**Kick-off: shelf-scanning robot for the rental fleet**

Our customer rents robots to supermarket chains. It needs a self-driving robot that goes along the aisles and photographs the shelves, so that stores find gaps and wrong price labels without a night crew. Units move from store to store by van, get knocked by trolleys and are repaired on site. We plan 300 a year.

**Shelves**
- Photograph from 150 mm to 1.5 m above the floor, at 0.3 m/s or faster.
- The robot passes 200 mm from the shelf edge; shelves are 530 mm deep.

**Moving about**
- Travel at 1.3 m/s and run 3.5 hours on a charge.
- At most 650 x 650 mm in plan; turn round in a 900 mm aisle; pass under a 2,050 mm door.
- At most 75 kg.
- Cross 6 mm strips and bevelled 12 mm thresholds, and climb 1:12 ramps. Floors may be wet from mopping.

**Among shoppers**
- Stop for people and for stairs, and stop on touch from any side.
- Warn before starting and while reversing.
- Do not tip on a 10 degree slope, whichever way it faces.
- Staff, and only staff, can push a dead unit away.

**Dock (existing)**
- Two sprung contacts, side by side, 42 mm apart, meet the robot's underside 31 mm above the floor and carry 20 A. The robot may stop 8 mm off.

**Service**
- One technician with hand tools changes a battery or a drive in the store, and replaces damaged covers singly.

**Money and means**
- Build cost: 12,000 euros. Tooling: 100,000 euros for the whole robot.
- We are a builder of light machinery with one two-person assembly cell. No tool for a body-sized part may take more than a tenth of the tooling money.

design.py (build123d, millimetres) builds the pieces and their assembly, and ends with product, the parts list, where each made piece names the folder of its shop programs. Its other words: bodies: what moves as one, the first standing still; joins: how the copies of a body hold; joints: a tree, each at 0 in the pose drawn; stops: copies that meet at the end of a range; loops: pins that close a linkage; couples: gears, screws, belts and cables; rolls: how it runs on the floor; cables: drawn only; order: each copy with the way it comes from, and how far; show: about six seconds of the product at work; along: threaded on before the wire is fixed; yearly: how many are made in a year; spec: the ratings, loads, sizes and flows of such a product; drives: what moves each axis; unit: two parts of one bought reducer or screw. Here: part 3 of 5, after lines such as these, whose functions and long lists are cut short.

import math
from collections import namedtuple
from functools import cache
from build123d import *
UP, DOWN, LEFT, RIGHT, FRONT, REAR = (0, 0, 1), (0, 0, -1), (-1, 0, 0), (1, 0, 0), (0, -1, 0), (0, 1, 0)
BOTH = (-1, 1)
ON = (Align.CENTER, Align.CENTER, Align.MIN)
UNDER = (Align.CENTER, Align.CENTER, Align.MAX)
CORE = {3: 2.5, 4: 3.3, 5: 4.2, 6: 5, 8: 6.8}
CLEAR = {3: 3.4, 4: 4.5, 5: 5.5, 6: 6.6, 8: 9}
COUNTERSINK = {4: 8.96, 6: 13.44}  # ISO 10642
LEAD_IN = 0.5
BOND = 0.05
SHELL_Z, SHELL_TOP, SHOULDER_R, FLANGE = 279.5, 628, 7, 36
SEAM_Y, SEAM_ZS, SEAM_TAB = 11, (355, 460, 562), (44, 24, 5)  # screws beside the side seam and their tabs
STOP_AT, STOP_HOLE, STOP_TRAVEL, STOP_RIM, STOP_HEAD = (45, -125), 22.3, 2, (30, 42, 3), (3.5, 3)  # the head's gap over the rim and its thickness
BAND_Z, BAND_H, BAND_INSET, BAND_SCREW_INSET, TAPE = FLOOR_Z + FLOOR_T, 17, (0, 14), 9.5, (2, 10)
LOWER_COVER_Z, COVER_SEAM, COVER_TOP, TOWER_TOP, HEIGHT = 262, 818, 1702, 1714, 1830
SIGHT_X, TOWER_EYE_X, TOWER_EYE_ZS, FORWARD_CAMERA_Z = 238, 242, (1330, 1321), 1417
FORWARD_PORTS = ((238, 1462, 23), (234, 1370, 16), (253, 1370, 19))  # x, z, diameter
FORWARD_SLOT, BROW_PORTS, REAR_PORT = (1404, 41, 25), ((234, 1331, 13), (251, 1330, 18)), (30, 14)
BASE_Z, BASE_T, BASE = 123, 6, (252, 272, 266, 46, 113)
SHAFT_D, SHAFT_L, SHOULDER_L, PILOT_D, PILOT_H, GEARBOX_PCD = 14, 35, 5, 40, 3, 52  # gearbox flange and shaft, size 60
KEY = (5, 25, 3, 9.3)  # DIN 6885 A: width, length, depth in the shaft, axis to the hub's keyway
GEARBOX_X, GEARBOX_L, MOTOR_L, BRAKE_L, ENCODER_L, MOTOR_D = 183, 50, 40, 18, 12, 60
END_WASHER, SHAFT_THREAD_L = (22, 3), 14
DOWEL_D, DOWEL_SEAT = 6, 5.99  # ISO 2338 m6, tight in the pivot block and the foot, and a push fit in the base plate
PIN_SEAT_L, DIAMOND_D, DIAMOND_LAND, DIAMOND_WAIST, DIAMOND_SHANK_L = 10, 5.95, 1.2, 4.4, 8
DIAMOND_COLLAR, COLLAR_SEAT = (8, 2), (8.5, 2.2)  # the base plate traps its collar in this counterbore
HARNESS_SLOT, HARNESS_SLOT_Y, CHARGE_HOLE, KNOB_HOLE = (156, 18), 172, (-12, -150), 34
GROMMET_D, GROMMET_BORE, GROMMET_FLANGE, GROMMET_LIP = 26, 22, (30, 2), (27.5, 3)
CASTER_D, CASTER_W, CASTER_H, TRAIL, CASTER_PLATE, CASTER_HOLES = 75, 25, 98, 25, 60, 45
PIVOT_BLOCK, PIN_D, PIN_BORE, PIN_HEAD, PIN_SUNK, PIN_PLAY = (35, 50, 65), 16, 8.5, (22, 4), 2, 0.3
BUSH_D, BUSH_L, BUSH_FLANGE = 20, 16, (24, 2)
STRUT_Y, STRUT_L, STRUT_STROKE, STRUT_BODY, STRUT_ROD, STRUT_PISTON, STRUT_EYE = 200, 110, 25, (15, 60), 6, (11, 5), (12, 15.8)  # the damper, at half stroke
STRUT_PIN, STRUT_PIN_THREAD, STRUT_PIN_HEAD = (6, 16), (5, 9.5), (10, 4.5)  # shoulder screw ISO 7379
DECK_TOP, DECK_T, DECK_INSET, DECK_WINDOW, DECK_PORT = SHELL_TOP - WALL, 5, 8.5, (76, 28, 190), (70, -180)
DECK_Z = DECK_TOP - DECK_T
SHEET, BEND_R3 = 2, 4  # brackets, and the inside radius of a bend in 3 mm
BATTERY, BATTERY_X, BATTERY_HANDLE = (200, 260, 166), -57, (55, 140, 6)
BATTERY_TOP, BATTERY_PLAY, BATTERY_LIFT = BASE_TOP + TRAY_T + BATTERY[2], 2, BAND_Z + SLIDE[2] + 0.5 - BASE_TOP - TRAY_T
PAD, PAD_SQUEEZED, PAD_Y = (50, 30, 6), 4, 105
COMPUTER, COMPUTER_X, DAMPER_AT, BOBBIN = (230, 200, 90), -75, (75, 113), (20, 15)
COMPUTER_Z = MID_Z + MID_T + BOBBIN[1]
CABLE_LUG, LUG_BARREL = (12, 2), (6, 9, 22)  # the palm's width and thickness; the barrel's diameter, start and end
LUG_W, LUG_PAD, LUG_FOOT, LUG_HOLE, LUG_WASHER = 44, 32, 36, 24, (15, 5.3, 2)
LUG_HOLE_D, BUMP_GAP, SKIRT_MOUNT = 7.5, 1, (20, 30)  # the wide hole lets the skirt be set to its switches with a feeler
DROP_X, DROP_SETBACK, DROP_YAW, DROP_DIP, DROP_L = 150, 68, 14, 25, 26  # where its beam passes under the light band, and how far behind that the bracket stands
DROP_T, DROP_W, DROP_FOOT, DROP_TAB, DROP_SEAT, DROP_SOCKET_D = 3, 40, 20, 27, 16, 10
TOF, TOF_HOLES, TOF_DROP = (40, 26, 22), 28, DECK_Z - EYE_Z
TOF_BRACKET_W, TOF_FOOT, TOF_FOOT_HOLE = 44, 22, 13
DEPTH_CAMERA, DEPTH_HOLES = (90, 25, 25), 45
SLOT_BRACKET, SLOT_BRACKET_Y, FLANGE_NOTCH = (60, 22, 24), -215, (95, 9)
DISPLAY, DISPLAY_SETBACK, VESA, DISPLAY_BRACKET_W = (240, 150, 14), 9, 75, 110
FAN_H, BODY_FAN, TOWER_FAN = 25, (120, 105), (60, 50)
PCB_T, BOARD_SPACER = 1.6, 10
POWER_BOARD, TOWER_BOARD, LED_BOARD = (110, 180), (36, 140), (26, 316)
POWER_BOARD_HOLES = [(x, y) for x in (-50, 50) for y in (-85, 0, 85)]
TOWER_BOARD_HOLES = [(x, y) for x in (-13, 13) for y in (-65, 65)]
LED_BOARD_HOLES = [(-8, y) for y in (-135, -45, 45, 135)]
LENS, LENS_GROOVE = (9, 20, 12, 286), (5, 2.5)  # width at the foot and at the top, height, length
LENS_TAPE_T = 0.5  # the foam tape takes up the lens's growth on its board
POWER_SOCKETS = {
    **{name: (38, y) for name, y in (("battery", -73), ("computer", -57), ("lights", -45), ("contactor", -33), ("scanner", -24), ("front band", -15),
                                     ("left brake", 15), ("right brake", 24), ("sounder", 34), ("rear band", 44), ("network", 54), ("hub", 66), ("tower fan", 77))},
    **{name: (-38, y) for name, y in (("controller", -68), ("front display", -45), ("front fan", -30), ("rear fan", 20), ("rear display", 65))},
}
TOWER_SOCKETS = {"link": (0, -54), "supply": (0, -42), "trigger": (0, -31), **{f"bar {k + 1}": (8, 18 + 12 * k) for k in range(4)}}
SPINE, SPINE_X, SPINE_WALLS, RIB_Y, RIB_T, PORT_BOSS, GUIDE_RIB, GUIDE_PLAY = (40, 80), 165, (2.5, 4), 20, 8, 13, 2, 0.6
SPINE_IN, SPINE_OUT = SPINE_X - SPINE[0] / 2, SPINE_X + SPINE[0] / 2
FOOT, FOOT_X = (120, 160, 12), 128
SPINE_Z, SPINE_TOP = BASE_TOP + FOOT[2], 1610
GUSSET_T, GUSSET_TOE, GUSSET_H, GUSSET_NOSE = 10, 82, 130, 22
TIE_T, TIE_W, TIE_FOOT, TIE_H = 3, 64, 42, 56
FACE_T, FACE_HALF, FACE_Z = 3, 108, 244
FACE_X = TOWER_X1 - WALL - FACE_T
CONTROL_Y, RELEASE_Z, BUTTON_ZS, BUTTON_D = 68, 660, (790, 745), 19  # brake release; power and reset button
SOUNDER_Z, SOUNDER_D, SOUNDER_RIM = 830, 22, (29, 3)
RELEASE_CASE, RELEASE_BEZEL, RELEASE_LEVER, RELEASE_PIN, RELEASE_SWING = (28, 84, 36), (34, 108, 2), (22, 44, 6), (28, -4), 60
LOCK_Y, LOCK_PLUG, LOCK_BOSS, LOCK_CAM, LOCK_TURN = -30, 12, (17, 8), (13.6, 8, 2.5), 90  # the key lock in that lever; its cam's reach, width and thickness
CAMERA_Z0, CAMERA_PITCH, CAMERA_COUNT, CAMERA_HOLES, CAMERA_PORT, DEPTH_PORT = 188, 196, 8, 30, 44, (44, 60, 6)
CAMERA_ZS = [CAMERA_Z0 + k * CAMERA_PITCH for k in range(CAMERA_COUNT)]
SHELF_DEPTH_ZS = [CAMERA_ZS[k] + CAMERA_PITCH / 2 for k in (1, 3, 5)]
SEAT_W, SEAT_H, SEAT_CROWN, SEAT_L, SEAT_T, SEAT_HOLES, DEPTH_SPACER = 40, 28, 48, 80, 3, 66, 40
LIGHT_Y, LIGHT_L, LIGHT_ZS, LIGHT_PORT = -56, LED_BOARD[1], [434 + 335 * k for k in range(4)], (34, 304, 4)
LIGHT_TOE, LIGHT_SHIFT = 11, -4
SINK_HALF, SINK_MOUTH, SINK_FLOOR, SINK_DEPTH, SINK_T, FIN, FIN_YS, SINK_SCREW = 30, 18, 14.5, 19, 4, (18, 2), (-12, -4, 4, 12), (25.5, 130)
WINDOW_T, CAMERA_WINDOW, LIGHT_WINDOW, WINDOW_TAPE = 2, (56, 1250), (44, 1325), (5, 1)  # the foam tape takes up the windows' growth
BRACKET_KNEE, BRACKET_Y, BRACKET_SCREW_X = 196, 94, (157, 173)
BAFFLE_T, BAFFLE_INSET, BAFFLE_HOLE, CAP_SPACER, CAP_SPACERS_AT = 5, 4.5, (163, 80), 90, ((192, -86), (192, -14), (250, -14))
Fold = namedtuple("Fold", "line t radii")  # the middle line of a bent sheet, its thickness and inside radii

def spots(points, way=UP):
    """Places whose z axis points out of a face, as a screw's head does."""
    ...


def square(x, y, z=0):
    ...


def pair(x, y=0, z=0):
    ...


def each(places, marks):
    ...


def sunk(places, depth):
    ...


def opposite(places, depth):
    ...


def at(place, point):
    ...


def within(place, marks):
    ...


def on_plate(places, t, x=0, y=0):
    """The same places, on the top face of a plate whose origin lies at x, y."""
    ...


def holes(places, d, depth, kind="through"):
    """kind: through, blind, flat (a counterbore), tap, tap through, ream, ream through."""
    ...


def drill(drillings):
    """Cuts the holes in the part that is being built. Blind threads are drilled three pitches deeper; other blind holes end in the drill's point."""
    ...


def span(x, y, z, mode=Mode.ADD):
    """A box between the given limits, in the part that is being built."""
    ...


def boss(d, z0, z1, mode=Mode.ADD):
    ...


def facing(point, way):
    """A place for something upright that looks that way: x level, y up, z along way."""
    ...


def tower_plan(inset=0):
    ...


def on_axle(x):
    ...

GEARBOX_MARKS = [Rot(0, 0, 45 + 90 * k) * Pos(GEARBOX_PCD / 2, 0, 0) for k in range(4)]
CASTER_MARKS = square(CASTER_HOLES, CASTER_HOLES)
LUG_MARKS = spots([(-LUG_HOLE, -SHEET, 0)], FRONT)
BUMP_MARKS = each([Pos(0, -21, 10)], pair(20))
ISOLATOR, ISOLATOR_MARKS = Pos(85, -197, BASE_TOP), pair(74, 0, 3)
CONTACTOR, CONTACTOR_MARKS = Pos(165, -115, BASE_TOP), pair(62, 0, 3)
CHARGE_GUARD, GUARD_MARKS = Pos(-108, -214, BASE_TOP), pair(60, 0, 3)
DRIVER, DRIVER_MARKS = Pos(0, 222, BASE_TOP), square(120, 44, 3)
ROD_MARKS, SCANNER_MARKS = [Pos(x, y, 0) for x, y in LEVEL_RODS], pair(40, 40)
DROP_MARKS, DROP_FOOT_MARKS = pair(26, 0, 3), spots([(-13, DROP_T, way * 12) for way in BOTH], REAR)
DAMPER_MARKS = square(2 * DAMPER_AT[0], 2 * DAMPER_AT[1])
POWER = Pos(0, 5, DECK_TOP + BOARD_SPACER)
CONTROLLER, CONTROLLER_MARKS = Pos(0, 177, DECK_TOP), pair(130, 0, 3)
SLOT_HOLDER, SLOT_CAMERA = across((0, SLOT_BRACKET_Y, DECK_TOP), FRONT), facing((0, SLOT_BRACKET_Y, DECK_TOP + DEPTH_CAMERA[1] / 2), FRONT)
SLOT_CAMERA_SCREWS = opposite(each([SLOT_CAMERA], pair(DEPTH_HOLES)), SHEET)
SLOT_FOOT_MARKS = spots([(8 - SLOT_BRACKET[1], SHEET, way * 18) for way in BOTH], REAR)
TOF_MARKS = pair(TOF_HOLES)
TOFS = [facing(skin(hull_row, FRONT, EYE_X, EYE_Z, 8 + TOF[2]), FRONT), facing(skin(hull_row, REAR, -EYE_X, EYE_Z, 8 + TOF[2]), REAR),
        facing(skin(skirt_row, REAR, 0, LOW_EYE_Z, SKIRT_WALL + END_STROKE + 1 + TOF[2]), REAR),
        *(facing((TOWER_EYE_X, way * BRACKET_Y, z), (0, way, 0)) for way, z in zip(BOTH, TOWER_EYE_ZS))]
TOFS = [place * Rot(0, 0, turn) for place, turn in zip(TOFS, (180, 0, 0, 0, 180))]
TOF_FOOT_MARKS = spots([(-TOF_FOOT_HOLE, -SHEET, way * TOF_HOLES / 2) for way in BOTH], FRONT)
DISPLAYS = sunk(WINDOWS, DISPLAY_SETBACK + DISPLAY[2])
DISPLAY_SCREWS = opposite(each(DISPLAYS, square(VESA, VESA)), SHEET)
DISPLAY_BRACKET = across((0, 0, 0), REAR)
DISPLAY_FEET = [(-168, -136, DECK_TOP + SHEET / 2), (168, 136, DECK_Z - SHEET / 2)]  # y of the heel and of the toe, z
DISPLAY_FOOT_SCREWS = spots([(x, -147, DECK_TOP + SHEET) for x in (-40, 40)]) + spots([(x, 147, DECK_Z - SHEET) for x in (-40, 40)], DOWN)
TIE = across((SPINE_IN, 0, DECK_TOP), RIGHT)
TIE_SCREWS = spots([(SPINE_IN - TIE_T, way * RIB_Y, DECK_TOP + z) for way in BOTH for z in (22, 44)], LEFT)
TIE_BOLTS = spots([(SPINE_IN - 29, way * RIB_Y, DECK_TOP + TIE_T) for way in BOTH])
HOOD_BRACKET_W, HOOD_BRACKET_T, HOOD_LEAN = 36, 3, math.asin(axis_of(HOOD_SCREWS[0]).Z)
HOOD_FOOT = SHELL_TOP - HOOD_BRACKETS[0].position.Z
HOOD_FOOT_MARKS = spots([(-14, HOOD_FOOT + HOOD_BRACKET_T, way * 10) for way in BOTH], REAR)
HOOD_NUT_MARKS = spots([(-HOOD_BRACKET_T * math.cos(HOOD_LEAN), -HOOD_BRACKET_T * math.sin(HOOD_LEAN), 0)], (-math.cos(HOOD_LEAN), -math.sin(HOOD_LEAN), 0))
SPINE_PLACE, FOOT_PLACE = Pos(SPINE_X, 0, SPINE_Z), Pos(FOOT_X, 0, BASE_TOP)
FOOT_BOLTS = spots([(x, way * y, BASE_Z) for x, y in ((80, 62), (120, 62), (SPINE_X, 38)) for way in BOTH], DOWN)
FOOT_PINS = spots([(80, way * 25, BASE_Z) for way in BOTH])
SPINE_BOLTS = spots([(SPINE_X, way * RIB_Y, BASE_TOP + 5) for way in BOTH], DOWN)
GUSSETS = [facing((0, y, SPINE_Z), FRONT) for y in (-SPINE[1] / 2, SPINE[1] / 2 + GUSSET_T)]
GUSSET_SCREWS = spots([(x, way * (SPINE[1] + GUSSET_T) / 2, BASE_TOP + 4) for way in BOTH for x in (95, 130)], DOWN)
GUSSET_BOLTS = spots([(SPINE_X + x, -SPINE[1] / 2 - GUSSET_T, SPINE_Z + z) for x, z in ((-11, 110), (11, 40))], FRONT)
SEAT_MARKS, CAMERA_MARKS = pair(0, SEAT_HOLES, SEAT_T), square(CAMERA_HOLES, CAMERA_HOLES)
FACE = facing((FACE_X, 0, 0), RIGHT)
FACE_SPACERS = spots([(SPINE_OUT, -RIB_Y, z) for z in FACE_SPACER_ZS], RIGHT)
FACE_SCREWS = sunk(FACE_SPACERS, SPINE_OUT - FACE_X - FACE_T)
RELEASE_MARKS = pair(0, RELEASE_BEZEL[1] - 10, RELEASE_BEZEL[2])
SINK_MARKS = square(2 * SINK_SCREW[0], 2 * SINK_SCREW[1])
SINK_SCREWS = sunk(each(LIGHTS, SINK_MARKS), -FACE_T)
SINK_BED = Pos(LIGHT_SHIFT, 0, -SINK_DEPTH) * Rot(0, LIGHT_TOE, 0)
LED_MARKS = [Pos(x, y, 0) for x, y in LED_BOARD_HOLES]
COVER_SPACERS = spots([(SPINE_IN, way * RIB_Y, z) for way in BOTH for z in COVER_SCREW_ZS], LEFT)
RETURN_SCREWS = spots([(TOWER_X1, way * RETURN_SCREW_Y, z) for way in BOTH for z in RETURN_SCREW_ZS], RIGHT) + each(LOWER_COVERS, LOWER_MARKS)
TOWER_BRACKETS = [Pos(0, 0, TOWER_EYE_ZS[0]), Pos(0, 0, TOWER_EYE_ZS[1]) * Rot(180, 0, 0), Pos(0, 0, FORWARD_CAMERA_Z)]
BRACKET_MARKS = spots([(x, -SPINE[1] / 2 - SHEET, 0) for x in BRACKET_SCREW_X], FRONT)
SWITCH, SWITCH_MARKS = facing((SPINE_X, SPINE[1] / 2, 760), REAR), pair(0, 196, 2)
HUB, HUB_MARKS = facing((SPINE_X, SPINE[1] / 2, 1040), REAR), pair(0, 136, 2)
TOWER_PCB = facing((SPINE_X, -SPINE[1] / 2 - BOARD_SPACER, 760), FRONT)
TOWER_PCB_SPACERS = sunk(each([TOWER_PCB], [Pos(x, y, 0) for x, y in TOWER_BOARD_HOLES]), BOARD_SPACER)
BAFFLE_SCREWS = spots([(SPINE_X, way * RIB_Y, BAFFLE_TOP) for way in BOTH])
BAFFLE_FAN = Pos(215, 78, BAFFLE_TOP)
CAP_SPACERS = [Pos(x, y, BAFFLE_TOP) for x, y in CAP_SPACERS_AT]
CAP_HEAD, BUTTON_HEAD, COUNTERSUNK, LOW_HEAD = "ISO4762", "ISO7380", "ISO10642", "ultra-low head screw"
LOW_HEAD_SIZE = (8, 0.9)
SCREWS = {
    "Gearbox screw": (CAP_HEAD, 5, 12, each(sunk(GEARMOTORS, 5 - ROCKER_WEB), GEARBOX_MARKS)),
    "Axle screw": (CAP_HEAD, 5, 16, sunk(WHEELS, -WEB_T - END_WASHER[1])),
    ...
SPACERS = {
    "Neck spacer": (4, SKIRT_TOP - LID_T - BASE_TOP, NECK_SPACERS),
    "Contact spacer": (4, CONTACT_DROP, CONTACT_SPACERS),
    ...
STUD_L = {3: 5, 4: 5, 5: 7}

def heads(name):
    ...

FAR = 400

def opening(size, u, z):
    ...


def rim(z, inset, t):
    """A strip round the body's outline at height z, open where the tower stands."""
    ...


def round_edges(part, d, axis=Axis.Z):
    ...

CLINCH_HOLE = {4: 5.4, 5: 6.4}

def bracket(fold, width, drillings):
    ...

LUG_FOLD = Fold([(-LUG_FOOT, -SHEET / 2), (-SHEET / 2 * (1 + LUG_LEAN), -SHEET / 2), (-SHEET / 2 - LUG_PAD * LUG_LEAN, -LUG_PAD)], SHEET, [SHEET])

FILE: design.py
def make_skirt_lug():
    return bracket(LUG_FOLD, LUG_W, holes(LUG_MARKS, LUG_HOLE_D, SHEET))


TOF_FOLD = Fold([(-TOF_FOOT, -SHEET / 2), (-SHEET / 2, -SHEET / 2), (-SHEET / 2, -TOF_DROP - 8)], SHEET, [SHEET])


def make_sensor_bracket():
    marks = spots([(0, -TOF_DROP, way * TOF_HOLES / 2) for way in BOTH], RIGHT)
    return bracket(TOF_FOLD, TOF_BRACKET_W, holes(marks, CLEAR[3], SHEET) + holes(TOF_FOOT_MARKS, CLEAR[4], SHEET))

SLOT_FOLD = Fold([(-SLOT_BRACKET[1], SHEET / 2), (-SHEET / 2, SHEET / 2), (-SHEET / 2, SLOT_BRACKET[2])], SHEET, [SHEET])


def make_slot_bracket():
    return bracket(SLOT_FOLD, SLOT_BRACKET[0], holes(within(SLOT_HOLDER, SLOT_CAMERA_SCREWS), CLEAR[3], SHEET) + holes(SLOT_FOOT_MARKS, CLEAR[4], SHEET))


def display_fold(k):
    heel, toe, z = DISPLAY_FEET[k]
    reach = (VESA / 2 + 16) * (1, -1)[k]
    near, far = [(DISPLAYS[k] * Pos(0, y, -SHEET / 2)).position for y in (-reach, reach)]
    return Fold([(toe, z), (heel, z), (near.Y, near.Z), (far.Y, far.Z)], SHEET, [SHEET] * 2)


def display_bracket(k):
    screws = DISPLAY_SCREWS[4 * k : 4 * k + 4] + DISPLAY_FOOT_SCREWS[2 * k : 2 * k + 2]
    socket = opposite([DISPLAYS[k]], SHEET)
    return bracket(display_fold(k), DISPLAY_BRACKET_W, holes(within(DISPLAY_BRACKET, screws), CLEAR[4], SHEET) + holes(within(DISPLAY_BRACKET, socket), 50, SHEET))


def make_front_display_bracket():
    return display_bracket(0)


def make_rear_display_bracket():
    return display_bracket(1)


HOOD_TAB = [(-HOOD_BRACKET_T / 2 / math.cos(HOOD_LEAN) - y * math.tan(HOOD_LEAN), y) for y in (-16, 12)]
HOOD_FOLD = Fold([*((x, HOOD_FOOT + HOOD_BRACKET_T / 2) for x in (-23, HOOD_TAB[0][0])), *HOOD_TAB], HOOD_BRACKET_T, [BEND_R3] * 2)
HOOD_BRACKET_HOLES = holes(HOOD_NUT_MARKS, CLINCH_HOLE[4], HOOD_BRACKET_T, "ream through")


def make_hood_bracket():
    return bracket(HOOD_FOLD, HOOD_BRACKET_W, HOOD_BRACKET_HOLES + holes(HOOD_FOOT_MARKS, CLEAR[4], HOOD_BRACKET_T))


SEAM_TAB_HOLES = holes([Pos(-SEAM_Y, 0, SEAM_TAB[2])], 4, SEAM_TAB[2], "tap through")


def make_seam_tab():
    with BuildPart() as tab:
        extrude(opening((*SEAM_TAB[:2], 3), 0, 0), SEAM_TAB[2])
        drill(SEAM_TAB_HOLES)
    return tab.part


def board(size, mounting, t=PCB_T):
    with BuildPart() as pcb:
        extrude(opening((*size, 2), 0, 0), t)
        drill(holes([Pos(x, y, t) for x, y in mounting], 3.2, t))
    return pcb.part


def make_power_board():
    return board(POWER_BOARD, POWER_BOARD_HOLES)


def make_tower_board():
    return board(TOWER_BOARD, TOWER_BOARD_HOLES)


def make_led_board():
    return board(LED_BOARD, LED_BOARD_HOLES)


# ---------------------------------------------------------------- inside the tower


def spine_section():
    """80 x 40 with two ribs that take the screws, a port in each, and a rib that guides the camera seats onto their holes."""
    w, length = SPINE
    with BuildSketch() as section:
        RectangleRounded(w, length, 2)
        RectangleRounded(w - 2 * SPINE_WALLS[0], length - 2 * SPINE_WALLS[1], 1, mode=Mode.SUBTRACT)
        with Locations(pair(0, 2 * RIB_Y)):
            Rectangle(w, RIB_T)
            Circle(PORT_BOSS / 2)
            Circle(CORE[8] / 2, mode=Mode.SUBTRACT)
        with Locations((w / 2, RIB_Y - SEAT_W / 2 - GUIDE_PLAY)):
            Rectangle(GUIDE_RIB, GUIDE_RIB, align=(Align.MIN, Align.MAX))
    return section.sketch


SPINE_L = SPINE_TOP - SPINE_Z
SPINE_HOLES = [
    *holes(within(SPINE_PLACE, sunk(SPINE_BOLTS, FOOT[2] - 5) + sunk(BAFFLE_SCREWS, BAFFLE_T)), 8, 20, "tap"),
    *holes(within(SPINE_PLACE, sunk(heads("Seat screw"), SEAT_T) + FACE_SPACERS + COVER_SPACERS), 4, 9, "tap"),
    *holes(within(SPINE_PLACE, sunk(TIE_SCREWS, TIE_T)), 5, 11, "tap"),
    *holes(within(SPINE_PLACE, sunk(heads("Network screw") + each(TOWER_BRACKETS, BRACKET_MARKS), SHEET)), 4, SPINE_WALLS[1], "tap through"),
    *holes(within(SPINE_PLACE, TOWER_PCB_SPACERS), 3, SPINE_WALLS[1], "tap through"),
    *holes(within(SPINE_PLACE, sunk(GUSSET_BOLTS, GUSSET_T) + opposite(GUSSET_BOLTS, GUSSET_T + SPINE[1])), CLEAR[6], SPINE[1] / 2 - 10),
]


def make_spine():
    with BuildPart() as spine:
        extrude(spine_section(), SPINE_L)
        drill(SPINE_HOLES)
    return spine.part


def under_foot(places):
    return opposite(on_plate(places, 0, FOOT_X), 0)


FOOT_HOLES = [
    *holes(under_foot(FOOT_BOLTS), 8, FOOT[2], "tap through"),
    *holes(under_foot(FOOT_PINS), DOWEL_SEAT, FOOT[2], "ream through"),
    *holes(under_foot(FOOT_PINS[1:]), *COLLAR_SEAT, "flat"),
    *holes(under_foot(SPINE_BOLTS), CLEAR[8], FOOT[2]),
    *holes(under_foot(SPINE_BOLTS), 15, 5, "flat"),
    *holes(under_foot(GUSSET_SCREWS), CLEAR[5], FOOT[2]),
    *holes(under_foot(GUSSET_SCREWS), 10.5, 4, "flat"),
]


def make_tower_foot():
    with BuildPart() as foot:
        Box(*FOOT, align=ON)
        drill(FOOT_HOLES)
    return foot.part


GUSSET_HOLES = holes(within(GUSSETS[0], sunk(GUSSET_SCREWS[:2], FOOT[2] - 4)), 5, 14, "tap") + holes(within(GUSSETS[0], GUSSET_BOLTS), CLEAR[6], GUSSET_T)


def make_gusset():
    with BuildPart() as gusset:
        with BuildSketch() as outline:
            Polygon((GUSSET_TOE, 0), (SPINE_OUT, 0), (SPINE_OUT, GUSSET_H), (SPINE_IN - 5, GUSSET_H), (GUSSET_TOE, GUSSET_NOSE), align=None)
            fillet(outline.vertices(), 2)
        extrude(amount=GUSSET_T)
        drill(GUSSET_HOLES)
    return gusset.part


TIE_FOLD = Fold([(-TIE_FOOT, TIE_T / 2), (-TIE_T / 2, TIE_T / 2), (-TIE_T / 2, TIE_H)], TIE_T, [BEND_R3])


def make_spine_tie():
    return bracket(TIE_FOLD, TIE_W, holes(within(TIE, TIE_SCREWS), CLEAR[5], TIE_T) + holes(within(TIE, TIE_BOLTS), CLEAR[6], TIE_T))


def seat_section():
    outer = [(SEAT_L / 2, 0), (SEAT_L / 2, SEAT_T), (SEAT_CROWN / 2, SEAT_T), (SEAT_CROWN / 2, SEAT_H)]
    with BuildSketch(Plane.YZ) as section:
        Polygon(*outer, *[(-y, z) for y, z in outer[::-1]], align=None)
        Rectangle(SEAT_CROWN - 2 * SEAT_T, 2 * (SEAT_H - SEAT_T), mode=Mode.SUBTRACT)
        fillet(section.vertices(), 0.8)
    return section.sketch


SEAT_DRILLINGS = holes(SEAT_MARKS, CLEAR[4], SEAT_T) + holes(sunk(CAMERA_MARKS, -SEAT_H), CLEAR[3], SEAT_T)


def make_camera_seat():
    with BuildPart() as seat:
        extrude(seat_section(), SEAT_W / 2, both=True)
        drill(SEAT_DRILLINGS)
    return seat.part


def sink_section():
    """A trough whose walls reflect the light, with fins behind; its floor is turned toward the cameras."""
    bed = Pos(LIGHT_SHIFT, -SINK_DEPTH) * Rot(0, 0, -LIGHT_TOE)
    left, right = [[at(bed, (way * SINK_FLOOR, 0)), (way * SINK_MOUTH, 0), (way * SINK_HALF, 0), (way * SINK_HALF, -SINK_T), (way * (SINK_MOUTH + 2.5), -SINK_T),
                    at(bed, (way * (SINK_FLOOR + 2), -SINK_T))] for way in BOTH]
    with BuildSketch(Plane.XZ) as section:
        Polygon(*right[::-1], *left, align=None)
        with Locations([bed * Pos(x, -SINK_T / 2) for x in FIN_YS]):
            Rectangle(FIN[1], FIN[0] + SINK_T / 2, align=(Align.CENTER, Align.MAX))
        fillet(section.vertices(), 0.6)
    return section.sketch


SINK_HOLES = holes(SINK_MARKS + each([SINK_BED], LED_MARKS), 3, SINK_T, "tap through")


def make_heat_sink():
    with BuildPart() as sink:
        extrude(sink_section(), LIGHT_L / 2, both=True)
        drill(SINK_HOLES)
    return sink.part


FACE_HOLES = [
    *holes(on_plate(within(FACE, RETURN_SCREWS), FACE_T), CLINCH_HOLE[4], FACE_T, "ream through"),
    *holes(on_plate(within(FACE, heads("Release screw")), FACE_T), 3, FACE_T, "tap through"),
]


def make_scan_face():
    with BuildPart() as face:
        with BuildSketch():
            add(opening((2 * FACE_HALF, COVER_TOP - FACE_Z, 2), 0, (COVER_TOP + FACE_Z) / 2))
            with Locations([(RIB_Y, z) for z in CAMERA_ZS[1:]]):
                Circle(CAMERA_PORT / 2, mode=Mode.SUBTRACT)
            with Locations([(RIB_Y, z) for z in SHELF_DEPTH_ZS]):
                RectangleRounded(*DEPTH_PORT, mode=Mode.SUBTRACT)
            with Locations([(LIGHT_Y, z) for z in LIGHT_ZS]):
                RectangleRounded(*LIGHT_PORT, mode=Mode.SUBTRACT)
            with Locations((CONTROL_Y, RELEASE_Z)):
                RectangleRounded(RELEASE_CASE[0] + 0.6, RELEASE_CASE[1] + 0.6, 3, mode=Mode.SUBTRACT)
            with Locations([(CONTROL_Y, z) for z in BUTTON_ZS]):
                Circle(BUTTON_D / 2 + 0.15, mode=Mode.SUBTRACT)
            with Locations((CONTROL_Y, SOUNDER_Z)):
                Circle(STOP_HOLE / 2, mode=Mode.SUBTRACT)
        extrude(amount=FACE_T)
        drill(FACE_HOLES + holes(within(FACE, FACE_SCREWS), CLEAR[4], FACE_T) + holes(within(FACE, SINK_SCREWS), CLEAR[3], FACE_T))
    return face.part


def window_strip(size):
    with BuildPart() as window:
        extrude(opening((*size, 6), 0, 0), WINDOW_T)
    return window.part


def make_camera_window():
    return window_strip(CAMERA_WINDOW)


def make_light_window():
    return window_strip(LIGHT_WINDOW)


BRACKET_FOLD = Fold([(SPINE_IN + 4, -(SPINE[1] + SHEET) / 2), (BRACKET_KNEE, -(SPINE[1] + SHEET) / 2), (BRACKET_KNEE, SHEET / 2 - BRACKET_Y),
                     (TOWER_EYE_X + TOF[0] / 2, SHEET / 2 - BRACKET_Y)], SHEET, [SHEET] * 2)


def make_tower_bracket():
    marks = within(TOWER_BRACKETS[0], each([TOFS[3]], TOF_MARKS))
    return bracket(BRACKET_FOLD, TOF[1], holes(BRACKET_MARKS, CLEAR[4], SHEET) + holes(marks, CLEAR[3], SHEET))


BAFFLE_HOLES = holes(on_plate(CAP_SPACERS + heads("Fan screw")[8:], BAFFLE_T), 4, BAFFLE_T, "tap through")


def make_baffle():
    """It closes the tower under the vents; the fan on it draws the lamps' heat up and out."""
    with BuildPart() as baffle:
        extrude(tower_plan(BAFFLE_INSET), BAFFLE_T, dir=UP)
        span((FACE_X - 1.5, FAR), (-FAR, FAR), (0, BAFFLE_T), Mode.SUBTRACT)
        drill(BAFFLE_HOLES + holes(on_plate(BAFFLE_SCREWS, BAFFLE_T), CLEAR[8], BAFFLE_T))
        drill(holes(on_plate([BAFFLE_FAN], BAFFLE_T), TOWER_FAN[0] - 4, BAFFLE_T) + holes([Pos(*BAFFLE_HOLE, BAFFLE_T)], GROMMET_D, BAFFLE_T))
    return baffle.part


# ---------------------------------------------------------------- bought parts


@cache
def screw(standard, d, length):
    with BuildPart() as part:
        boss(d, -length, 0)
        if standard == CAP_HEAD:
            top, key = d, {3: 2.5, 4: 3, 5: 4, 6: 5, 8: 6}[d]
            boss({3: 5.5, 4: 7, 5: 8.5, 6: 10, 8: 13}[d], 0, top)
        elif standard == BUTTON_HEAD:
            top, key, head = 0.55 * d, {3: 2, 4: 2.5, 5: 3, 6: 4, 8: 5}[d], {3: 5.7, 4: 7.6, 5: 9.5, 6: 10.5, 8: 14}[d]
            boss(head, 0, top)
            fillet(round_edges(part, head)[-1], 0.7 * top)
        elif standard == LOW_HEAD:
            top, key = LOW_HEAD_SIZE[1], 2
            boss(LOW_HEAD_SIZE[0], 0, top)
        else:
            top, key = 0, {4: 2.5, 6: 4}[d]
            Cone(d / 2, COUNTERSINK[d] / 2, (COUNTERSINK[d] - d) / 2, align=UNDER)
        with BuildSketch(Plane.XY.offset(top)):
            RegularPolygon(key / 2, 6, major_radius=False)
        extrude(amount=-0.4 * d, mode=Mode.SUBTRACT)
    return part.part


def screws(name):
    return [place * screw(*SCREWS[name][:3]) for place in heads(name)]


@cache
def nut(d, flats, h):
    with BuildPart() as part:
        with BuildSketch():
            RegularPolygon(flats / 2, 6, major_radius=False)
            Circle(d / 2, mode=Mode.SUBTRACT)
        extrude(amount=h)
    return part.part


@cache
def lock_nut():
    d, flats, h, collar = 6, 10, 5.2, 1.8
    with BuildPart() as part:
        add(nut(d, flats, h))
        with Locations((0, 0, h)):
            Cone(0.47 * flats, 0.4 * flats, collar, align=ON)
        Hole(d / 2)
    return part.part


def socket_depth(length):
    return min(12, length - 2)


@cache
def spacer(d, length):
    with BuildPart() as part:
        with BuildSketch():
            RegularPolygon({3: 5.5, 4: 7, 5: 8}[d] / 2, 6, major_radius=False)
        extrude(amount=length)
        boss(d, -STUD_L[d], 0)
        boss(d, length - socket_depth(length), length, Mode.SUBTRACT)
    return part.part


def spacers(name):
    d, length, places = SPACERS[name]
    return [place * spacer(d, length) for place in places]


@cache
def tube(outside, bore, z0, z1):
    with BuildPart() as part:
        boss(outside, z0, z1)
        if bore:
            boss(bore, z0, z1, Mode.SUBTRACT)
    return part.part


@cache
def diamond_pin():
    """Its shank is pressed in up to the collar; its head bears on two lands, toward +y and -y."""
    half = [(DIAMOND_LAND / 2, -DIAMOND_D / 2), (DIAMOND_WAIST / 2, 0), (DIAMOND_LAND / 2, DIAMOND_D / 2)]
    with BuildPart() as pin:
        boss(DIAMOND_D, 0, BASE_T)
        chamfer(round_edges(pin, DIAMOND_D)[-1], LEAD_IN)
        with BuildSketch():
            Polygon(*half, *[(-x, y) for x, y in half[::-1]], align=None)
        extrude(amount=BASE_T, mode=Mode.INTERSECT)
        boss(DIAMOND_COLLAR[0], -DIAMOND_COLLAR[1], 0)
        boss(DOWEL_D, -DIAMOND_COLLAR[1] - DIAMOND_SHANK_L, 0)
    return pin.part


@cache
def clinch_nut(d):
    with BuildPart() as part:
        boss({4: 7.9, 5: 8.7}[d], 0, 2)
        boss(CLINCH_HOLE[d], -0.9, 0)
        boss(d, -0.9, 2, Mode.SUBTRACT)
    return part.part


@cache
def bush():
    with BuildPart() as part:
        boss(BUSH_FLANGE[0], 0, BUSH_FLANGE[1])
        boss(BUSH_D, BUSH_FLANGE[1] - BUSH_L, 0)
        Hole(PIN_D / 2)
    return part.part


@cache
def buffer(size):
    foot, tip, h = size
    with BuildPart() as part:
        Cone(tip / 2, foot / 2, h, align=UNDER)
    return part.part


def damper_eye(z):
    """An eye at that height, on the part that is being built."""
    with Locations(Pos(0, 0, z) * on_axle(0)):
        Cylinder(STRUT_EYE[0] / 2, STRUT_EYE[1])
        Cylinder(STRUT_PIN[0] / 2 + 0.02, STRUT_EYE[1], mode=Mode.SUBTRACT)


STRUT_TOP = STRUT_L - STRUT_EYE[0]
STRUT_MIDDLE = STRUT_TOP - STRUT_BODY[1] / 2


@cache
def damper_body():
    """It and its rod have their origin in the rod's eye."""
    room = (STRUT_STROKE + STRUT_PISTON[1]) / 2
    with BuildPart() as part:
        boss(STRUT_BODY[0], STRUT_TOP - STRUT_BODY[1], STRUT_TOP)
        boss(STRUT_ROD + 2, STRUT_TOP, STRUT_L)
        damper_eye(STRUT_L)
        boss(STRUT_PISTON[0] + 0.1, STRUT_MIDDLE - room, STRUT_MIDDLE + room, Mode.SUBTRACT)
        boss(STRUT_ROD + 0.1, 0, STRUT_MIDDLE, Mode.SUBTRACT)
    return part.part


@cache
def damper_rod():
    with BuildPart() as part:
        boss(STRUT_ROD, 0, STRUT_MIDDLE)
        boss(STRUT_PISTON[0], STRUT_MIDDLE - STRUT_PISTON[1] / 2, STRUT_MIDDLE + STRUT_PISTON[1] / 2)
        damper_eye(0)
    return part.part


@cache
def shoulder_screw():
    """The foot of its shoulder is the origin."""
    (d, length), (head, h) = STRUT_PIN, STRUT_PIN_HEAD
    with BuildPart() as part:
        boss(STRUT_PIN_THREAD[0], -STRUT_PIN_THREAD[1], 0)
        boss(d - 0.02, 0, length)
        boss(head, length, length + h)
        with BuildSketch(Plane.XY.offset(length + h)):
            RegularPolygon(1.5, 6, major_radius=False)
        extrude(amount=-2.5, mode=Mode.SUBTRACT)
    return part.part


@cache
def grommet(groove):
    with BuildPart() as part:
        boss(GROMMET_FLANGE[0], 0, GROMMET_FLANGE[1])
        boss(GROMMET_D, -groove, 0)
        with Locations((0, 0, -groove)):
            Cone(GROMMET_D / 2 - 1, GROMMET_LIP[0] / 2, GROMMET_LIP[1], align=UNDER)
        Hole(GROMMET_BORE / 2)
    return part.part


def battery_pad():
    """At its free thickness; the strap squeezes it by a third."""
    with BuildPart() as part:
        Box(*PAD, align=UNDER)
    return part.part


@cache
def slot_nut():
    with BuildPart() as part:
        with BuildSketch(Plane.XZ):
            Polygon((-5.5, -4.5), (5.5, -4.5), (7.5, -2), (7.5, 0), (3.9, 0), (3.9, 1.8), (-3.9, 1.8), (-3.9, 0), (-7.5, 0), (-7.5, -2), align=None)
        extrude(amount=8, both=True)
        boss(6, -4.5, 1.8, Mode.SUBTRACT)
    return part.part


@cache
def bobbin(size):
    d, h = size
    with BuildPart() as part:
        boss(d, 0, h)
        boss(5, -6, 0)
        boss(5, h - 8, h, Mode.SUBTRACT)
    return part.part


# The gearmotor, along z from its flange; each stage has its socket toward +y.
MOTOR_Z, BRAKE_Z, ENCODER_Z = -GEARBOX_L - MOTOR_L, -GEARBOX_L - MOTOR_L - BRAKE_L, -GEARBOX_L - MOTOR_L - BRAKE_L - ENCODER_L
MOTOR_SOCKET_Y = MOTOR_D / 2 + 6


def motor_stage(d, z, length, room, socket):
    with BuildPart() as part:
        boss(d, z, z + length)
        span((-socket[0] / 2, socket[0] / 2), (0, MOTOR_SOCKET_Y), (z + (length - socket[1]) / 2, z + (length + socket[1]) / 2))
        boss(room, z + 3, z + length - 3, Mode.SUBTRACT)
        boss(8.1, z + 1.5 * (z == ENCODER_Z), z + length, Mode.SUBTRACT)
    return part.part


@cache
def gearbox():
    with BuildPart() as part:
        boss(MOTOR_D, -GEARBOX_L, 0)
        boss(PILOT_D - 0.02, 0, PILOT_H)
        boss(40.2, 8 - GEARBOX_L, -12, Mode.SUBTRACT)
        boss(17.1, -12, PILOT_H, Mode.SUBTRACT)
        boss(8.1, -GEARBOX_L, -12, Mode.SUBTRACT)
        drill(holes(GEARBOX_MARKS, 5, 10, "flat"))
    return part.part


@cache
def gearbox_output():
    w, length, depth, _ = KEY
    with BuildPart() as part:
        boss(40, -36, -12.1)
        boss(17, -12.1, SHOULDER_L)
        boss(SHAFT_D - 0.02, SHOULDER_L, SHAFT_L)
        with BuildSketch(Plane.YZ.offset(SHAFT_D / 2 - depth)):
            with Locations((0, (SHOULDER_L + SHAFT_L) / 2)):
                SlotOverall(length, w, rotation=90)
        extrude(amount=w)
        boss(5, SHAFT_L - SHAFT_THREAD_L, SHAFT_L, Mode.SUBTRACT)
    return part.part


@cache
def rotor():
    """Shaft, magnet drum, brake disc and encoder disc."""
    with BuildPart() as part:
        boss(8, ENCODER_Z + 2, -36.5)
        boss(33, MOTOR_Z + 3.1, -GEARBOX_L - 3.1)
        boss(40, BRAKE_Z + 7, BRAKE_Z + 10)
        boss(28, ENCODER_Z + 5.5, ENCODER_Z + 6.5)
    return part.part


@cache
def caster_plate():
    with BuildPart() as part:
        extrude(Pos(0, 0, CASTER_H - 3) * opening((CASTER_PLATE, CASTER_PLATE, 6), 0, 0), 3)
        boss(44, CASTER_H - 8, CASTER_H - 3)
        boss(10, CASTER_H - 16, CASTER_H - 8)
        boss(16, CASTER_H - 16, CASTER_H - 13.1)
        drill(holes(sunk(CASTER_MARKS, -CASTER_H), CLEAR[6], 3))
    return part.part


@cache
def caster_fork():
    crown, half = CASTER_H - 13, CASTER_W / 2 + 1
    with BuildPart() as part:
        with BuildSketch(Plane.YZ) as leg:
            Polygon((-16, crown), (TRAIL - 9, CASTER_D / 2 - 9), (TRAIL + 10, CASTER_D / 2 - 9), (TRAIL + 10, CASTER_D / 2 + 8), (16, crown), align=None)
            fillet(leg.vertices().group_by(Axis.Y)[0], 7)
        extrude(amount=half + 2.5, both=True)
        span((-half, half), (-FAR, FAR), (0, crown), Mode.SUBTRACT)
        boss(46, crown, crown + 4.95)
        boss(10.1, crown, crown + 5, Mode.SUBTRACT)
        with Locations(Pos(0, TRAIL, CASTER_D / 2) * on_axle(0)):
            Cylinder(4, 2 * half + 6.5)
    return part.part


@cache
def caster_wheel():
    with BuildPart() as part:
        Cylinder(CASTER_D / 2, CASTER_W)
        fillet(part.edges().filter_by(GeomType.CIRCLE), 6)
        Cylinder(9, CASTER_W + 1.8)
        Hole(4.05)
    return part.part


def cased(size, r, ears, marks, d):
    """A case on z = 0 with a mounting flange of the ears' size."""
    with BuildPart() as part:
        extrude(opening((*size[:2], r), 0, 0), size[2])
        extrude(opening((*ears[:2], 2), 0, 0), ears[2])
        drill(holes(marks, CLEAR[d], ears[2]))
    return part.part


def sockets(points, way, size):
    """Keyed sockets whose mouths lie at the points, on the case that is being built."""
    with Locations([Pos(*p) * (facing((0, 0, 0), way) if way[2] == 0 else spots([(0, 0, 0)], way)[0]) for p in points]):
        Box(*size, align=UNDER)


ISOLATOR_SOCKETS, CONTACTOR_SOCKETS = [(x, 0, 48) for x in (-20, 0, 20)], [(-14, 8, 52), (14, 8, 52), (0, -12, 52)]
GUARD_SOCKETS = [(x, 0, 26) for x in (-11, 11)]
DRIVER_SOCKETS = {name: (13 * (k - 3.5), 0, 34) for k, name in enumerate(("left motor", "minus", "left encoder", "link", "enable", "right encoder", "plus", "right motor"))}
BATTERY_SOCKETS = [(x, y, BATTERY[2] + 6) for x, y in ((84, -105), (84, -64.4), (84, -20), (84, 105), (45, -112), (45, -92), (84, 70))]
CONTROLLER_SOCKETS = {name: (49 - 14 * k, y, 54) for y, row in ((-10, ("rear bumper", "rear drop", "rear guard", "right speed", "front drop", "front bumper", "scanner", "link")),
                                                               (10, ("driver", "release", "reset", "left speed", "stop button", "board"))) for k, name in enumerate(row)}
COMPUTER_SOCKETS = {(row, y): (COMPUTER[0] / 2 + 4, y, z) for row, z in (("low", 28), ("high", 50)) for y in (-80, -60, -40, -20, 20, 40, 60, 80)}
SWITCH_SOCKETS, SWITCH_INLET = [(-21, 16 * k - 64, 18) for k in range(10)], (21, -70, 19)
HUB_SOCKETS = [(0, 12 * k - 48, 29) for k in range(9)]
SCANNER_SOCKETS, DISPLAY_SOCKETS = [(x, 28, 20) for x in (-15, 0, 15)], [(x, 0, -6) for x in (-8, 8)]
BUMP_SOCKETS, DROP_SOCKETS = [(x, -25, 10) for x in (-3.5, 3.5)], [(x, 0, -4) for x in (-2, 2)]
SHELF_CAMERA, SHELF_DEPTH_CAMERA, FORWARD_BODY = (40, 40, 30), (40, 56, 24), (46, 126, 22)


def side_socket(size, side, y=0):
    return (side * (size[0] / 2 + 3), y, size[2] / 2)


def isolator():
    """For service; its knob hangs under the base plate, behind the skirt's panel."""
    with BuildPart() as part:
        add(cased((62, 48, 44), 5, (84, 30, 3), ISOLATOR_MARKS, 4))
        boss(KNOB_HOLE - 2, -BASE_T - 2, 0)
        Box(28, 9, BASE_T + 16, align=UNDER)
        sockets(ISOLATOR_SOCKETS, UP, (14, 14, 4))
    return part.part


def contactor():
    with BuildPart() as part:
        add(cased((50, 44, 48), 10, (72, 24, 3), CONTACTOR_MARKS, 4))
        sockets(CONTACTOR_SOCKETS, UP, (12, 12, 4))
    return part.part


def charge_guard():
    """It fuses the charging lead, and keeps the contacts dead away from the dock."""
    with BuildPart() as part:
        add(cased((48, 30, 22), 3, (70, 20, 3), GUARD_MARKS, 4))
        sockets(GUARD_SOCKETS, UP, (10, 10, 4))
    return part.part


@cache
def cable_lug():
    (w, t), (d, start, end) = CABLE_LUG, LUG_BARREL
    with BuildPart() as part:
        boss(w, 0, t)
        span((-d / 2, d / 2), (-start - 1, 0), (0, t))
        with Locations(facing((0, 0, d / 2), FRONT)):
            boss(d + 0.2, start, end)
        Hole(5.3 / 2)
    return part.part


RELEASE_OUTLETS, RELEASE_SOCKET, BUTTON_BACK = [(x, -RELEASE_CASE[1] / 2, -28) for x in (-7, 7)], (0, 25, -RELEASE_CASE[2]), -30


def release_case():
    """A flush pull lever that stays over centre; two Bowden cables lead from it to the brakes' hand releases, and its switch holds the drives off.
    The cam of the lever's key lock turns into a slot in its side."""
    (w, length, depth), (cam, cam_w, cam_t) = RELEASE_CASE, LOCK_CAM
    lock_y, cam_z = RELEASE_PIN[0] + LOCK_Y, RELEASE_PIN[1] - LOCK_BOSS[1]
    with BuildPart() as part:
        extrude(opening((w, length, 3), 0, 0), -depth)
        extrude(opening((*RELEASE_BEZEL[:2], 3), 0, 0), RELEASE_BEZEL[2])
        span((-RELEASE_LEVER[0] / 2 - 0.2, RELEASE_LEVER[0] / 2 + 0.2), (3 - length / 2, length / 2 - 3), (10 - depth, RELEASE_BEZEL[2]), Mode.SUBTRACT)
        span((0, w), (lock_y - cam_w / 2 - 0.1, lock_y + cam_w + 1), (cam_z - cam_t - 0.3, cam_z + 0.1), Mode.SUBTRACT)
        with Locations(Pos(0, *RELEASE_PIN) * on_axle(0)):
            Cylinder(2, w - 2)
        drill(holes(RELEASE_MARKS, CLEAR[3], RELEASE_BEZEL[2]))
    return part.part


def release_lever():
    """Its pin is the origin."""
    w, length, t = RELEASE_LEVER
    with BuildPart() as part:
        span((-w / 2, w / 2), (-length, 0), (0, t))
        with Locations(on_axle(0)):
            Cylinder(t, w)
            Cylinder(2.05, w, mode=Mode.SUBTRACT)
        with Locations((0, LOCK_Y)):
            boss(LOCK_BOSS[0], -LOCK_BOSS[1], 0)
            boss(LOCK_PLUG + 0.1, -LOCK_BOSS[1], t, Mode.SUBTRACT)
    return part.part


def release_lock():
    """Only the staff's key turns it, and the key comes out only when the lever is shut and locked."""
    (reach, w, t), face, back = LOCK_CAM, RELEASE_LEVER[2], -LOCK_BOSS[1] - 0.1
    with BuildPart() as part:
        boss(LOCK_PLUG, back - t, face)
        with BuildSketch(Plane.XY.offset(back)):
            SlotCenterPoint(((reach - w / 2) / 2, 0), (0, 0), w)
        extrude(amount=-t)
        span((-0.8, 0.8), (-3.5, 3.5), (0, face), Mode.SUBTRACT)
    return part.part


def sounder():
    """For the 22.3 hole of IEC 60947-5-1."""
    d, h = SOUNDER_RIM
    with BuildPart() as part:
        boss(d, 0, h)
        boss(SOUNDER_D, BUTTON_BACK, 0)
        with Locations((0, 0, h)), PolarLocations(d / 4, 6):
            Cylinder(1.5, h, align=UNDER, mode=Mode.SUBTRACT)
    return part.part


@cache
def push_button():
    with BuildPart() as part:
        boss(BUTTON_D + 3, 0, 2)
        boss(BUTTON_D, BUTTON_BACK, 0)
        add(tube(BUTTON_D - 3, BUTTON_D - 4, 1, 2), mode=Mode.SUBTRACT)
    return part.part


def service_socket():
    """An RJ45 coupler for the 22.3 hole of IEC 60947-5-1."""
    with BuildPart() as part:
        boss(29, 0, 5)
        boss(22, BUTTON_BACK, 0)
        span((-6, 6), (-5, 5), (-10, 5), Mode.SUBTRACT)
    return part.part


def safety_controller():
    with BuildPart() as part:
        add(cased((118, 45, 50), 3, (140, 24, 3), CONTROLLER_MARKS, 4))
        sockets(CONTROLLER_SOCKETS.values(), UP, (12, 12, 4))
    return part.part


@cache
def lens():
    """It lies over a row of LEDs and gathers their light into an upright stripe."""
    foot, top, h, length = LENS
    half = [(LENS_GROOVE[0] / 2, LENS_GROOVE[1]), (LENS_GROOVE[0] / 2, 0), (foot / 2, 0), (foot / 2, LENS_GROOVE[1]), (top / 2, h)]
    with BuildPart() as part:
        with BuildSketch(Plane.XZ):
            Polygon(*half, *[(-x, z) for x, z in half[::-1]], align=None)
        extrude(amount=length / 2, both=True)
    return part.part


@cache
def lens_tape():
    foot, _, _, length = LENS
    w = (foot - LENS_GROOVE[0]) / 2
    with BuildPart() as part:
        with BuildSketch():
            Rectangle(foot, length)
            Rectangle(foot - 2 * w, length - 2 * w, mode=Mode.SUBTRACT)
        extrude(amount=LENS_TAPE_T)
    return part.part

def window_tape(size):
    w, t = WINDOW_TAPE
    with BuildPart() as part:
        extrude(opening((*size, 6), 0, 0), t)
        extrude(opening((size[0] - 2 * w, size[1] - 2 * w, 1), 0, 0), t, mode=Mode.SUBTRACT)
    return part.part


def motor_driver():
    with BuildPart() as part:
        add(cased((108, 56, 30), 3, (130, 56, 3), DRIVER_MARKS, 4))
        sockets(DRIVER_SOCKETS.values(), UP, (11, 18, 4))
    return part.part


def battery():
    with BuildPart() as part:
        extrude(opening((*BATTERY[:2], 8), 0, 0), BATTERY[2])
        fillet(part.edges().group_by(Axis.Z)[-1], 4)
        sockets(BATTERY_SOCKETS, UP, (22, 13, 6))
        x, length, h = BATTERY_HANDLE
        with Locations(pair(2 * x, 0, BATTERY[2])):  # two webbing handles, lying flat
            Box(20, length, h, align=ON)
            Box(20, length - 20, h - 2, align=ON, mode=Mode.SUBTRACT)
    return part.part


def computer():
    w, length, h = COMPUTER
    with BuildPart() as part:
        add(cased(COMPUTER, 4, (2 * DAMPER_AT[0] + 30, 2 * DAMPER_AT[1] + 20, 2), sunk(DAMPER_MARKS, -2), 5))
        with Locations((0, 0, h)), GridLocations(0, 12, 1, 15):
            Box(w, 7, 20, align=UNDER, mode=Mode.SUBTRACT)
        sockets(COMPUTER_SOCKETS.values(), RIGHT, (15, 14, 4))
    return part.part


def network_switch():
    with BuildPart() as part:
        add(cased((36, 180, 34), 2, (24, 208, 2), SWITCH_MARKS, 4))
        sockets(SWITCH_SOCKETS, LEFT, (13, 14, 3))
        sockets([SWITCH_INLET], RIGHT, (10, 14, 3))
    return part.part


def usb_hub():
    with BuildPart() as part:
        add(cased((36, 120, 26), 2, (24, 148, 2), HUB_MARKS, 4))
        sockets(HUB_SOCKETS, UP, (14, 8, 3))
    return part.part


@cache
def bump_switch():
    """The tip of its plunger stands 5 above the origin."""
    with BuildPart() as part:
        span((-15, 15), (-30, -12), (0, 10))
        with Locations(facing((0, 0, 5), REAR)):
            boss(6, -12, 0)
        drill(holes(BUMP_MARKS, CLEAR[3], 10))
    return part.part


@cache
def drop_sensor():
    with BuildPart() as part:
        add(cased((16, 16, DROP_L), 2, (34, 12, 3), DROP_MARKS, 3))
        boss(DROP_SOCKET_D - 1, DROP_SOCKETS[0][2], 0)
        drill(holes(pair(7, 0, DROP_L), 5, 1, "flat"))
    return part.part


def laser_scanner():
    with BuildPart() as part:
        extrude(opening((50, 50, 4), 0, 0), 33)
        with Locations((0, 0, 33)):
            Cone(23, 20, 37, align=ON)
        sockets(SCANNER_SOCKETS, REAR, (12, 10, 3))
        drill(holes(opposite(SCANNER_MARKS, 0), 3, 7, "flat"))
    return part.part


def sensor(size, marks, lenses, sides, socket_y=0):
    """A sensor that looks along z, with M3 threads in its back and a socket on those sides; a lens is x, y and diameter."""
    with BuildPart() as part:
        extrude(opening((*size[:2], 4), 0, 0), size[2])
        for side in sides:
            sockets([side_socket(size, side, socket_y)], (side, 0, 0), (10, 10, 3))
        drill(holes(opposite(marks, 0), 3, 6, "flat"))
        drill([h for x, y, d in lenses for h in holes([Pos(x, y, size[2])], d, 1.5, "flat")])
    return part.part


@cache
def tof_sensor():
    return sensor(TOF, TOF_MARKS, [(-8, 0, 8), (8, 0, 8)], [-1])


def guard_sensor():
    """Its two small apertures stand one over the other, so that it sees 80 degrees wide through the skirt's opening."""
    return sensor(TOF, TOF_MARKS, [(0, -2.5, 4), (0, 2.5, 4)], BOTH)


@cache
def depth_camera():
    return sensor(DEPTH_CAMERA, pair(DEPTH_HOLES), [(-25.5, 0, 11), (0, 0, 8), (25.5, 0, 11)], [1])


@cache
def shelf_depth_camera():
    return sensor(SHELF_DEPTH_CAMERA, CAMERA_MARKS, [(0, -17, 12), (0, 0, 8), (0, 17, 12)], [1])


def forward_camera():
    lenses = [(x - TOWER_EYE_X, z - FORWARD_CAMERA_Z, d - 5) for x, z, d in FORWARD_PORTS]
    return sensor(FORWARD_BODY, TOF_MARKS, [*lenses, (SIGHT_X - TOWER_EYE_X, FORWARD_SLOT[0] - FORWARD_CAMERA_Z, 18)], [-1], 35)


@cache
def shelf_camera():
    with BuildPart() as part:
        add(sensor(SHELF_CAMERA, CAMERA_MARKS, [], BOTH))
        boss(14, 30, 36)
        boss(24, 36, 56)
        boss(19, 54, 56, Mode.SUBTRACT)
    return part.part


@cache
def display():
    with BuildPart() as part:
        extrude(opening((*DISPLAY[:2], 4), 0, 0), DISPLAY[2])
        span((-16, 16), (-7, 7), (-6, 0))
        drill(holes(opposite(square(VESA, VESA), 0), 4, 8, "flat"))  # VESA 75
    return part.part


@cache
def fan(size):
    w, pitch = size
    with BuildPart() as part:
        extrude(opening((w, w, 5), 0, 0), FAN_H)
        boss(w - 4, 0, FAN_H, Mode.SUBTRACT)
        boss(0.38 * w, 0, FAN_H - 3)
        for z in (0, FAN_H - 1.5):
            for d in range(w - 16, round(0.38 * w), -14):
                add(tube(d, d - 3, z, z + 1.5))
            with Locations((0, 0, z)), PolarLocations(0, 2, 45, 180):
                Box(w - 2, 4, 1.5, align=ON)
        with Locations((0, 0, 14)), PolarLocations(0.31 * w, 7):
            Box(0.28 * w, 0.17 * w, 1.2, rotation=(40, 0, 0))
        drill(holes(square(pitch, pitch, FAN_H), CLEAR[4], FAN_H))
    return part.part


def led_tape(side):
    with BuildPart() as part:
        add(rim(SHELL_Z, (BAND_INSET[1] + BOND, BAND_INSET[1] + TAPE[0]), TAPE[1]))
        span((-FAR, FAR), (side[1] * 5, side[1] * FAR), (0, BAND_H), Mode.INTERSECT)
    return part.part


@cache
def antenna():
    with BuildPart() as part:
        Box(20, 60, 1.5, align=ON)
    return part.part


def stop_switch():
    w, length, h = STOP_RIM
    with BuildPart() as part:
        extrude(opening((w, length, 6), 0, 0), h)
        boss(22, -45, 0)
        extrude(Pos(0, 0, 0.5) * opening((w - 6, length - 6, 4), 0, 0), h, mode=Mode.SUBTRACT)
        boss(8.1, -12, 1, Mode.SUBTRACT)
        boss(12.1, -14 - STOP_TRAVEL, -10, Mode.SUBTRACT)
    return part.part


def stop_button():
    """Its head stands over the rim for a palm, and overhangs, so that fingers pull it out again."""
    (w, length, h), (gap, t) = STOP_RIM, STOP_HEAD
    with BuildPart() as part:
        extrude(Pos(0, 0, h + gap) * opening((w, length, 6), 0, 0), t)
        fillet(part.edges().group_by(Axis.Z)[-1], 2)
        extrude(Pos(0, 0, 0.5 + STOP_TRAVEL) * opening((w - 6.4, length - 6.4, 3.8), 0, 0), h + gap - STOP_TRAVEL)
        boss(8, -12, 0.5 + STOP_TRAVEL)
        boss(12, -13, -10)
    return part.part


# ---------------------------------------------------------------- the harness

_ = None
PLUS, MINUS, SUPPLY, MOTOR, DATA, SIGNAL = "#b8281e rubber", "black rubber", "#303034 rubber", "#e07818 rubber", "#2f5fb0 rubber", "#8a8d94 rubber"
RISER_XS = (62, 68, 74, 80)  # the four lanes between the battery and the tower
OVER_BOARD, OVER_BATTERY, OVER_CONTROLLER, UNDER_DECK = DECK_TOP + 48, BATTERY_TOP + 70, DECK_TOP + 100, DECK_Z - 22
NETWORK_X, USB_X, USB_Y, LANE = 200, 190, 110, 5  # the first lanes behind the spine, and their pitch
LED_LANE_Y, TRIGGER_Y, CORNER_LANES = -78, -30, [(147 + 3 * k, 86 + 3.5 * k) for k in range(3)]
SLOT_XS = {"sensors": 4, "encoder": 13, "speed": 22, "brake": 31, "release": 43, "motor": 58}  # to each side, in the base plate's slot


def lead(d, finish, *turns, to="chassis"):
    """A cable in straight runs with round bends; _ keeps a coordinate as it was. Its last bend and its end ride on the body that it goes to."""
    points = [Vector(turns[0])]
    for turn in turns[1:]:
        points.append(Vector(*(old if new is _ else new for old, new in zip(points[-1], turn))))
    runs = [b - a for a, b in zip(points, points[1:])]
    slopes = [0, *(math.tan(math.radians(u.get_angle(v)) / 2) for u, v in zip(runs, runs[1:])), 0]
    room = [(run.length - 0.5) / max(a + b, 0.01) for run, a, b in zip(runs, slopes, slopes[1:])]
    through = [(points[0], runs[0])]
    for k, corner in enumerate(points[1:-1]):
        reach = slopes[k + 1] * min(5 * d, *room[k : k + 2])
        through += [(corner - runs[k].normalized() * reach, runs[k]), (corner + runs[k + 1].normalized() * reach, runs[k + 1])]
    through.append((points[-1], runs[-1]))
    return {"d": d, "finish": finish, "through": [["chassis" if k < len(through) - 3 else to, listed(p), listed(way.normalized())] for k, (p, way) in enumerate(through)]}


def listed(vector):
    return [round(v, 4) for v in vector]


def over(socket, z):
    """The last two turns of a lead that comes down on a socket."""
    return (*socket[:2], z), socket


def into(place, socket, way, length):
    """The last two turns of a lead that enters a socket facing that way."""
    return at(place, Vector(socket) + Vector(way) * length), at(place, socket)


def from_board(name, z=OVER_BOARD, y=0):
    x0, y0 = POWER_SOCKETS[name]
    return at(POWER, (x0, y0 + y, PCB_T)), (_, _, z)


def down_riser(name, lane, z, y=0):
    return *from_board(name, y=y), (RISER_XS[lane], _, _), (_, _, z)


def from_computer(row, y, x=RISER_XS[0]):
    return at(Pos(COMPUTER_X, 0, COMPUTER_Z), COMPUTER_SOCKETS[row, y]), (x, _, _)


def from_controller(name, level):
    return at(CONTROLLER, CONTROLLER_SOCKETS[name]), (_, _, OVER_CONTROLLER + 8 * level)


def down_window(name, level, lane, y, z):
    return *from_controller(name, level), (RISER_XS[lane], y, _), (_, _, z)


def to_driver(name):
    return over(at(DRIVER, DRIVER_SOCKETS[name]), _)


def tower_socket(name):
    return at(TOWER_PCB, (*TOWER_SOCKETS[name], PCB_T))


def usb_lane(k):
    return USB_X + LANE * min(k, len(HUB_SOCKETS) - 1 - k)


def to_hub(k):
    """Into its lane beside the hub, which leaves the plugs free; sockets 0 to 3 are reached from below, 4 to 8 from above."""
    x, y, z = at(HUB, HUB_SOCKETS[k])
    return (usb_lane(k), USB_Y, _), (_, _, z), (x, _, _), (x, y, z)
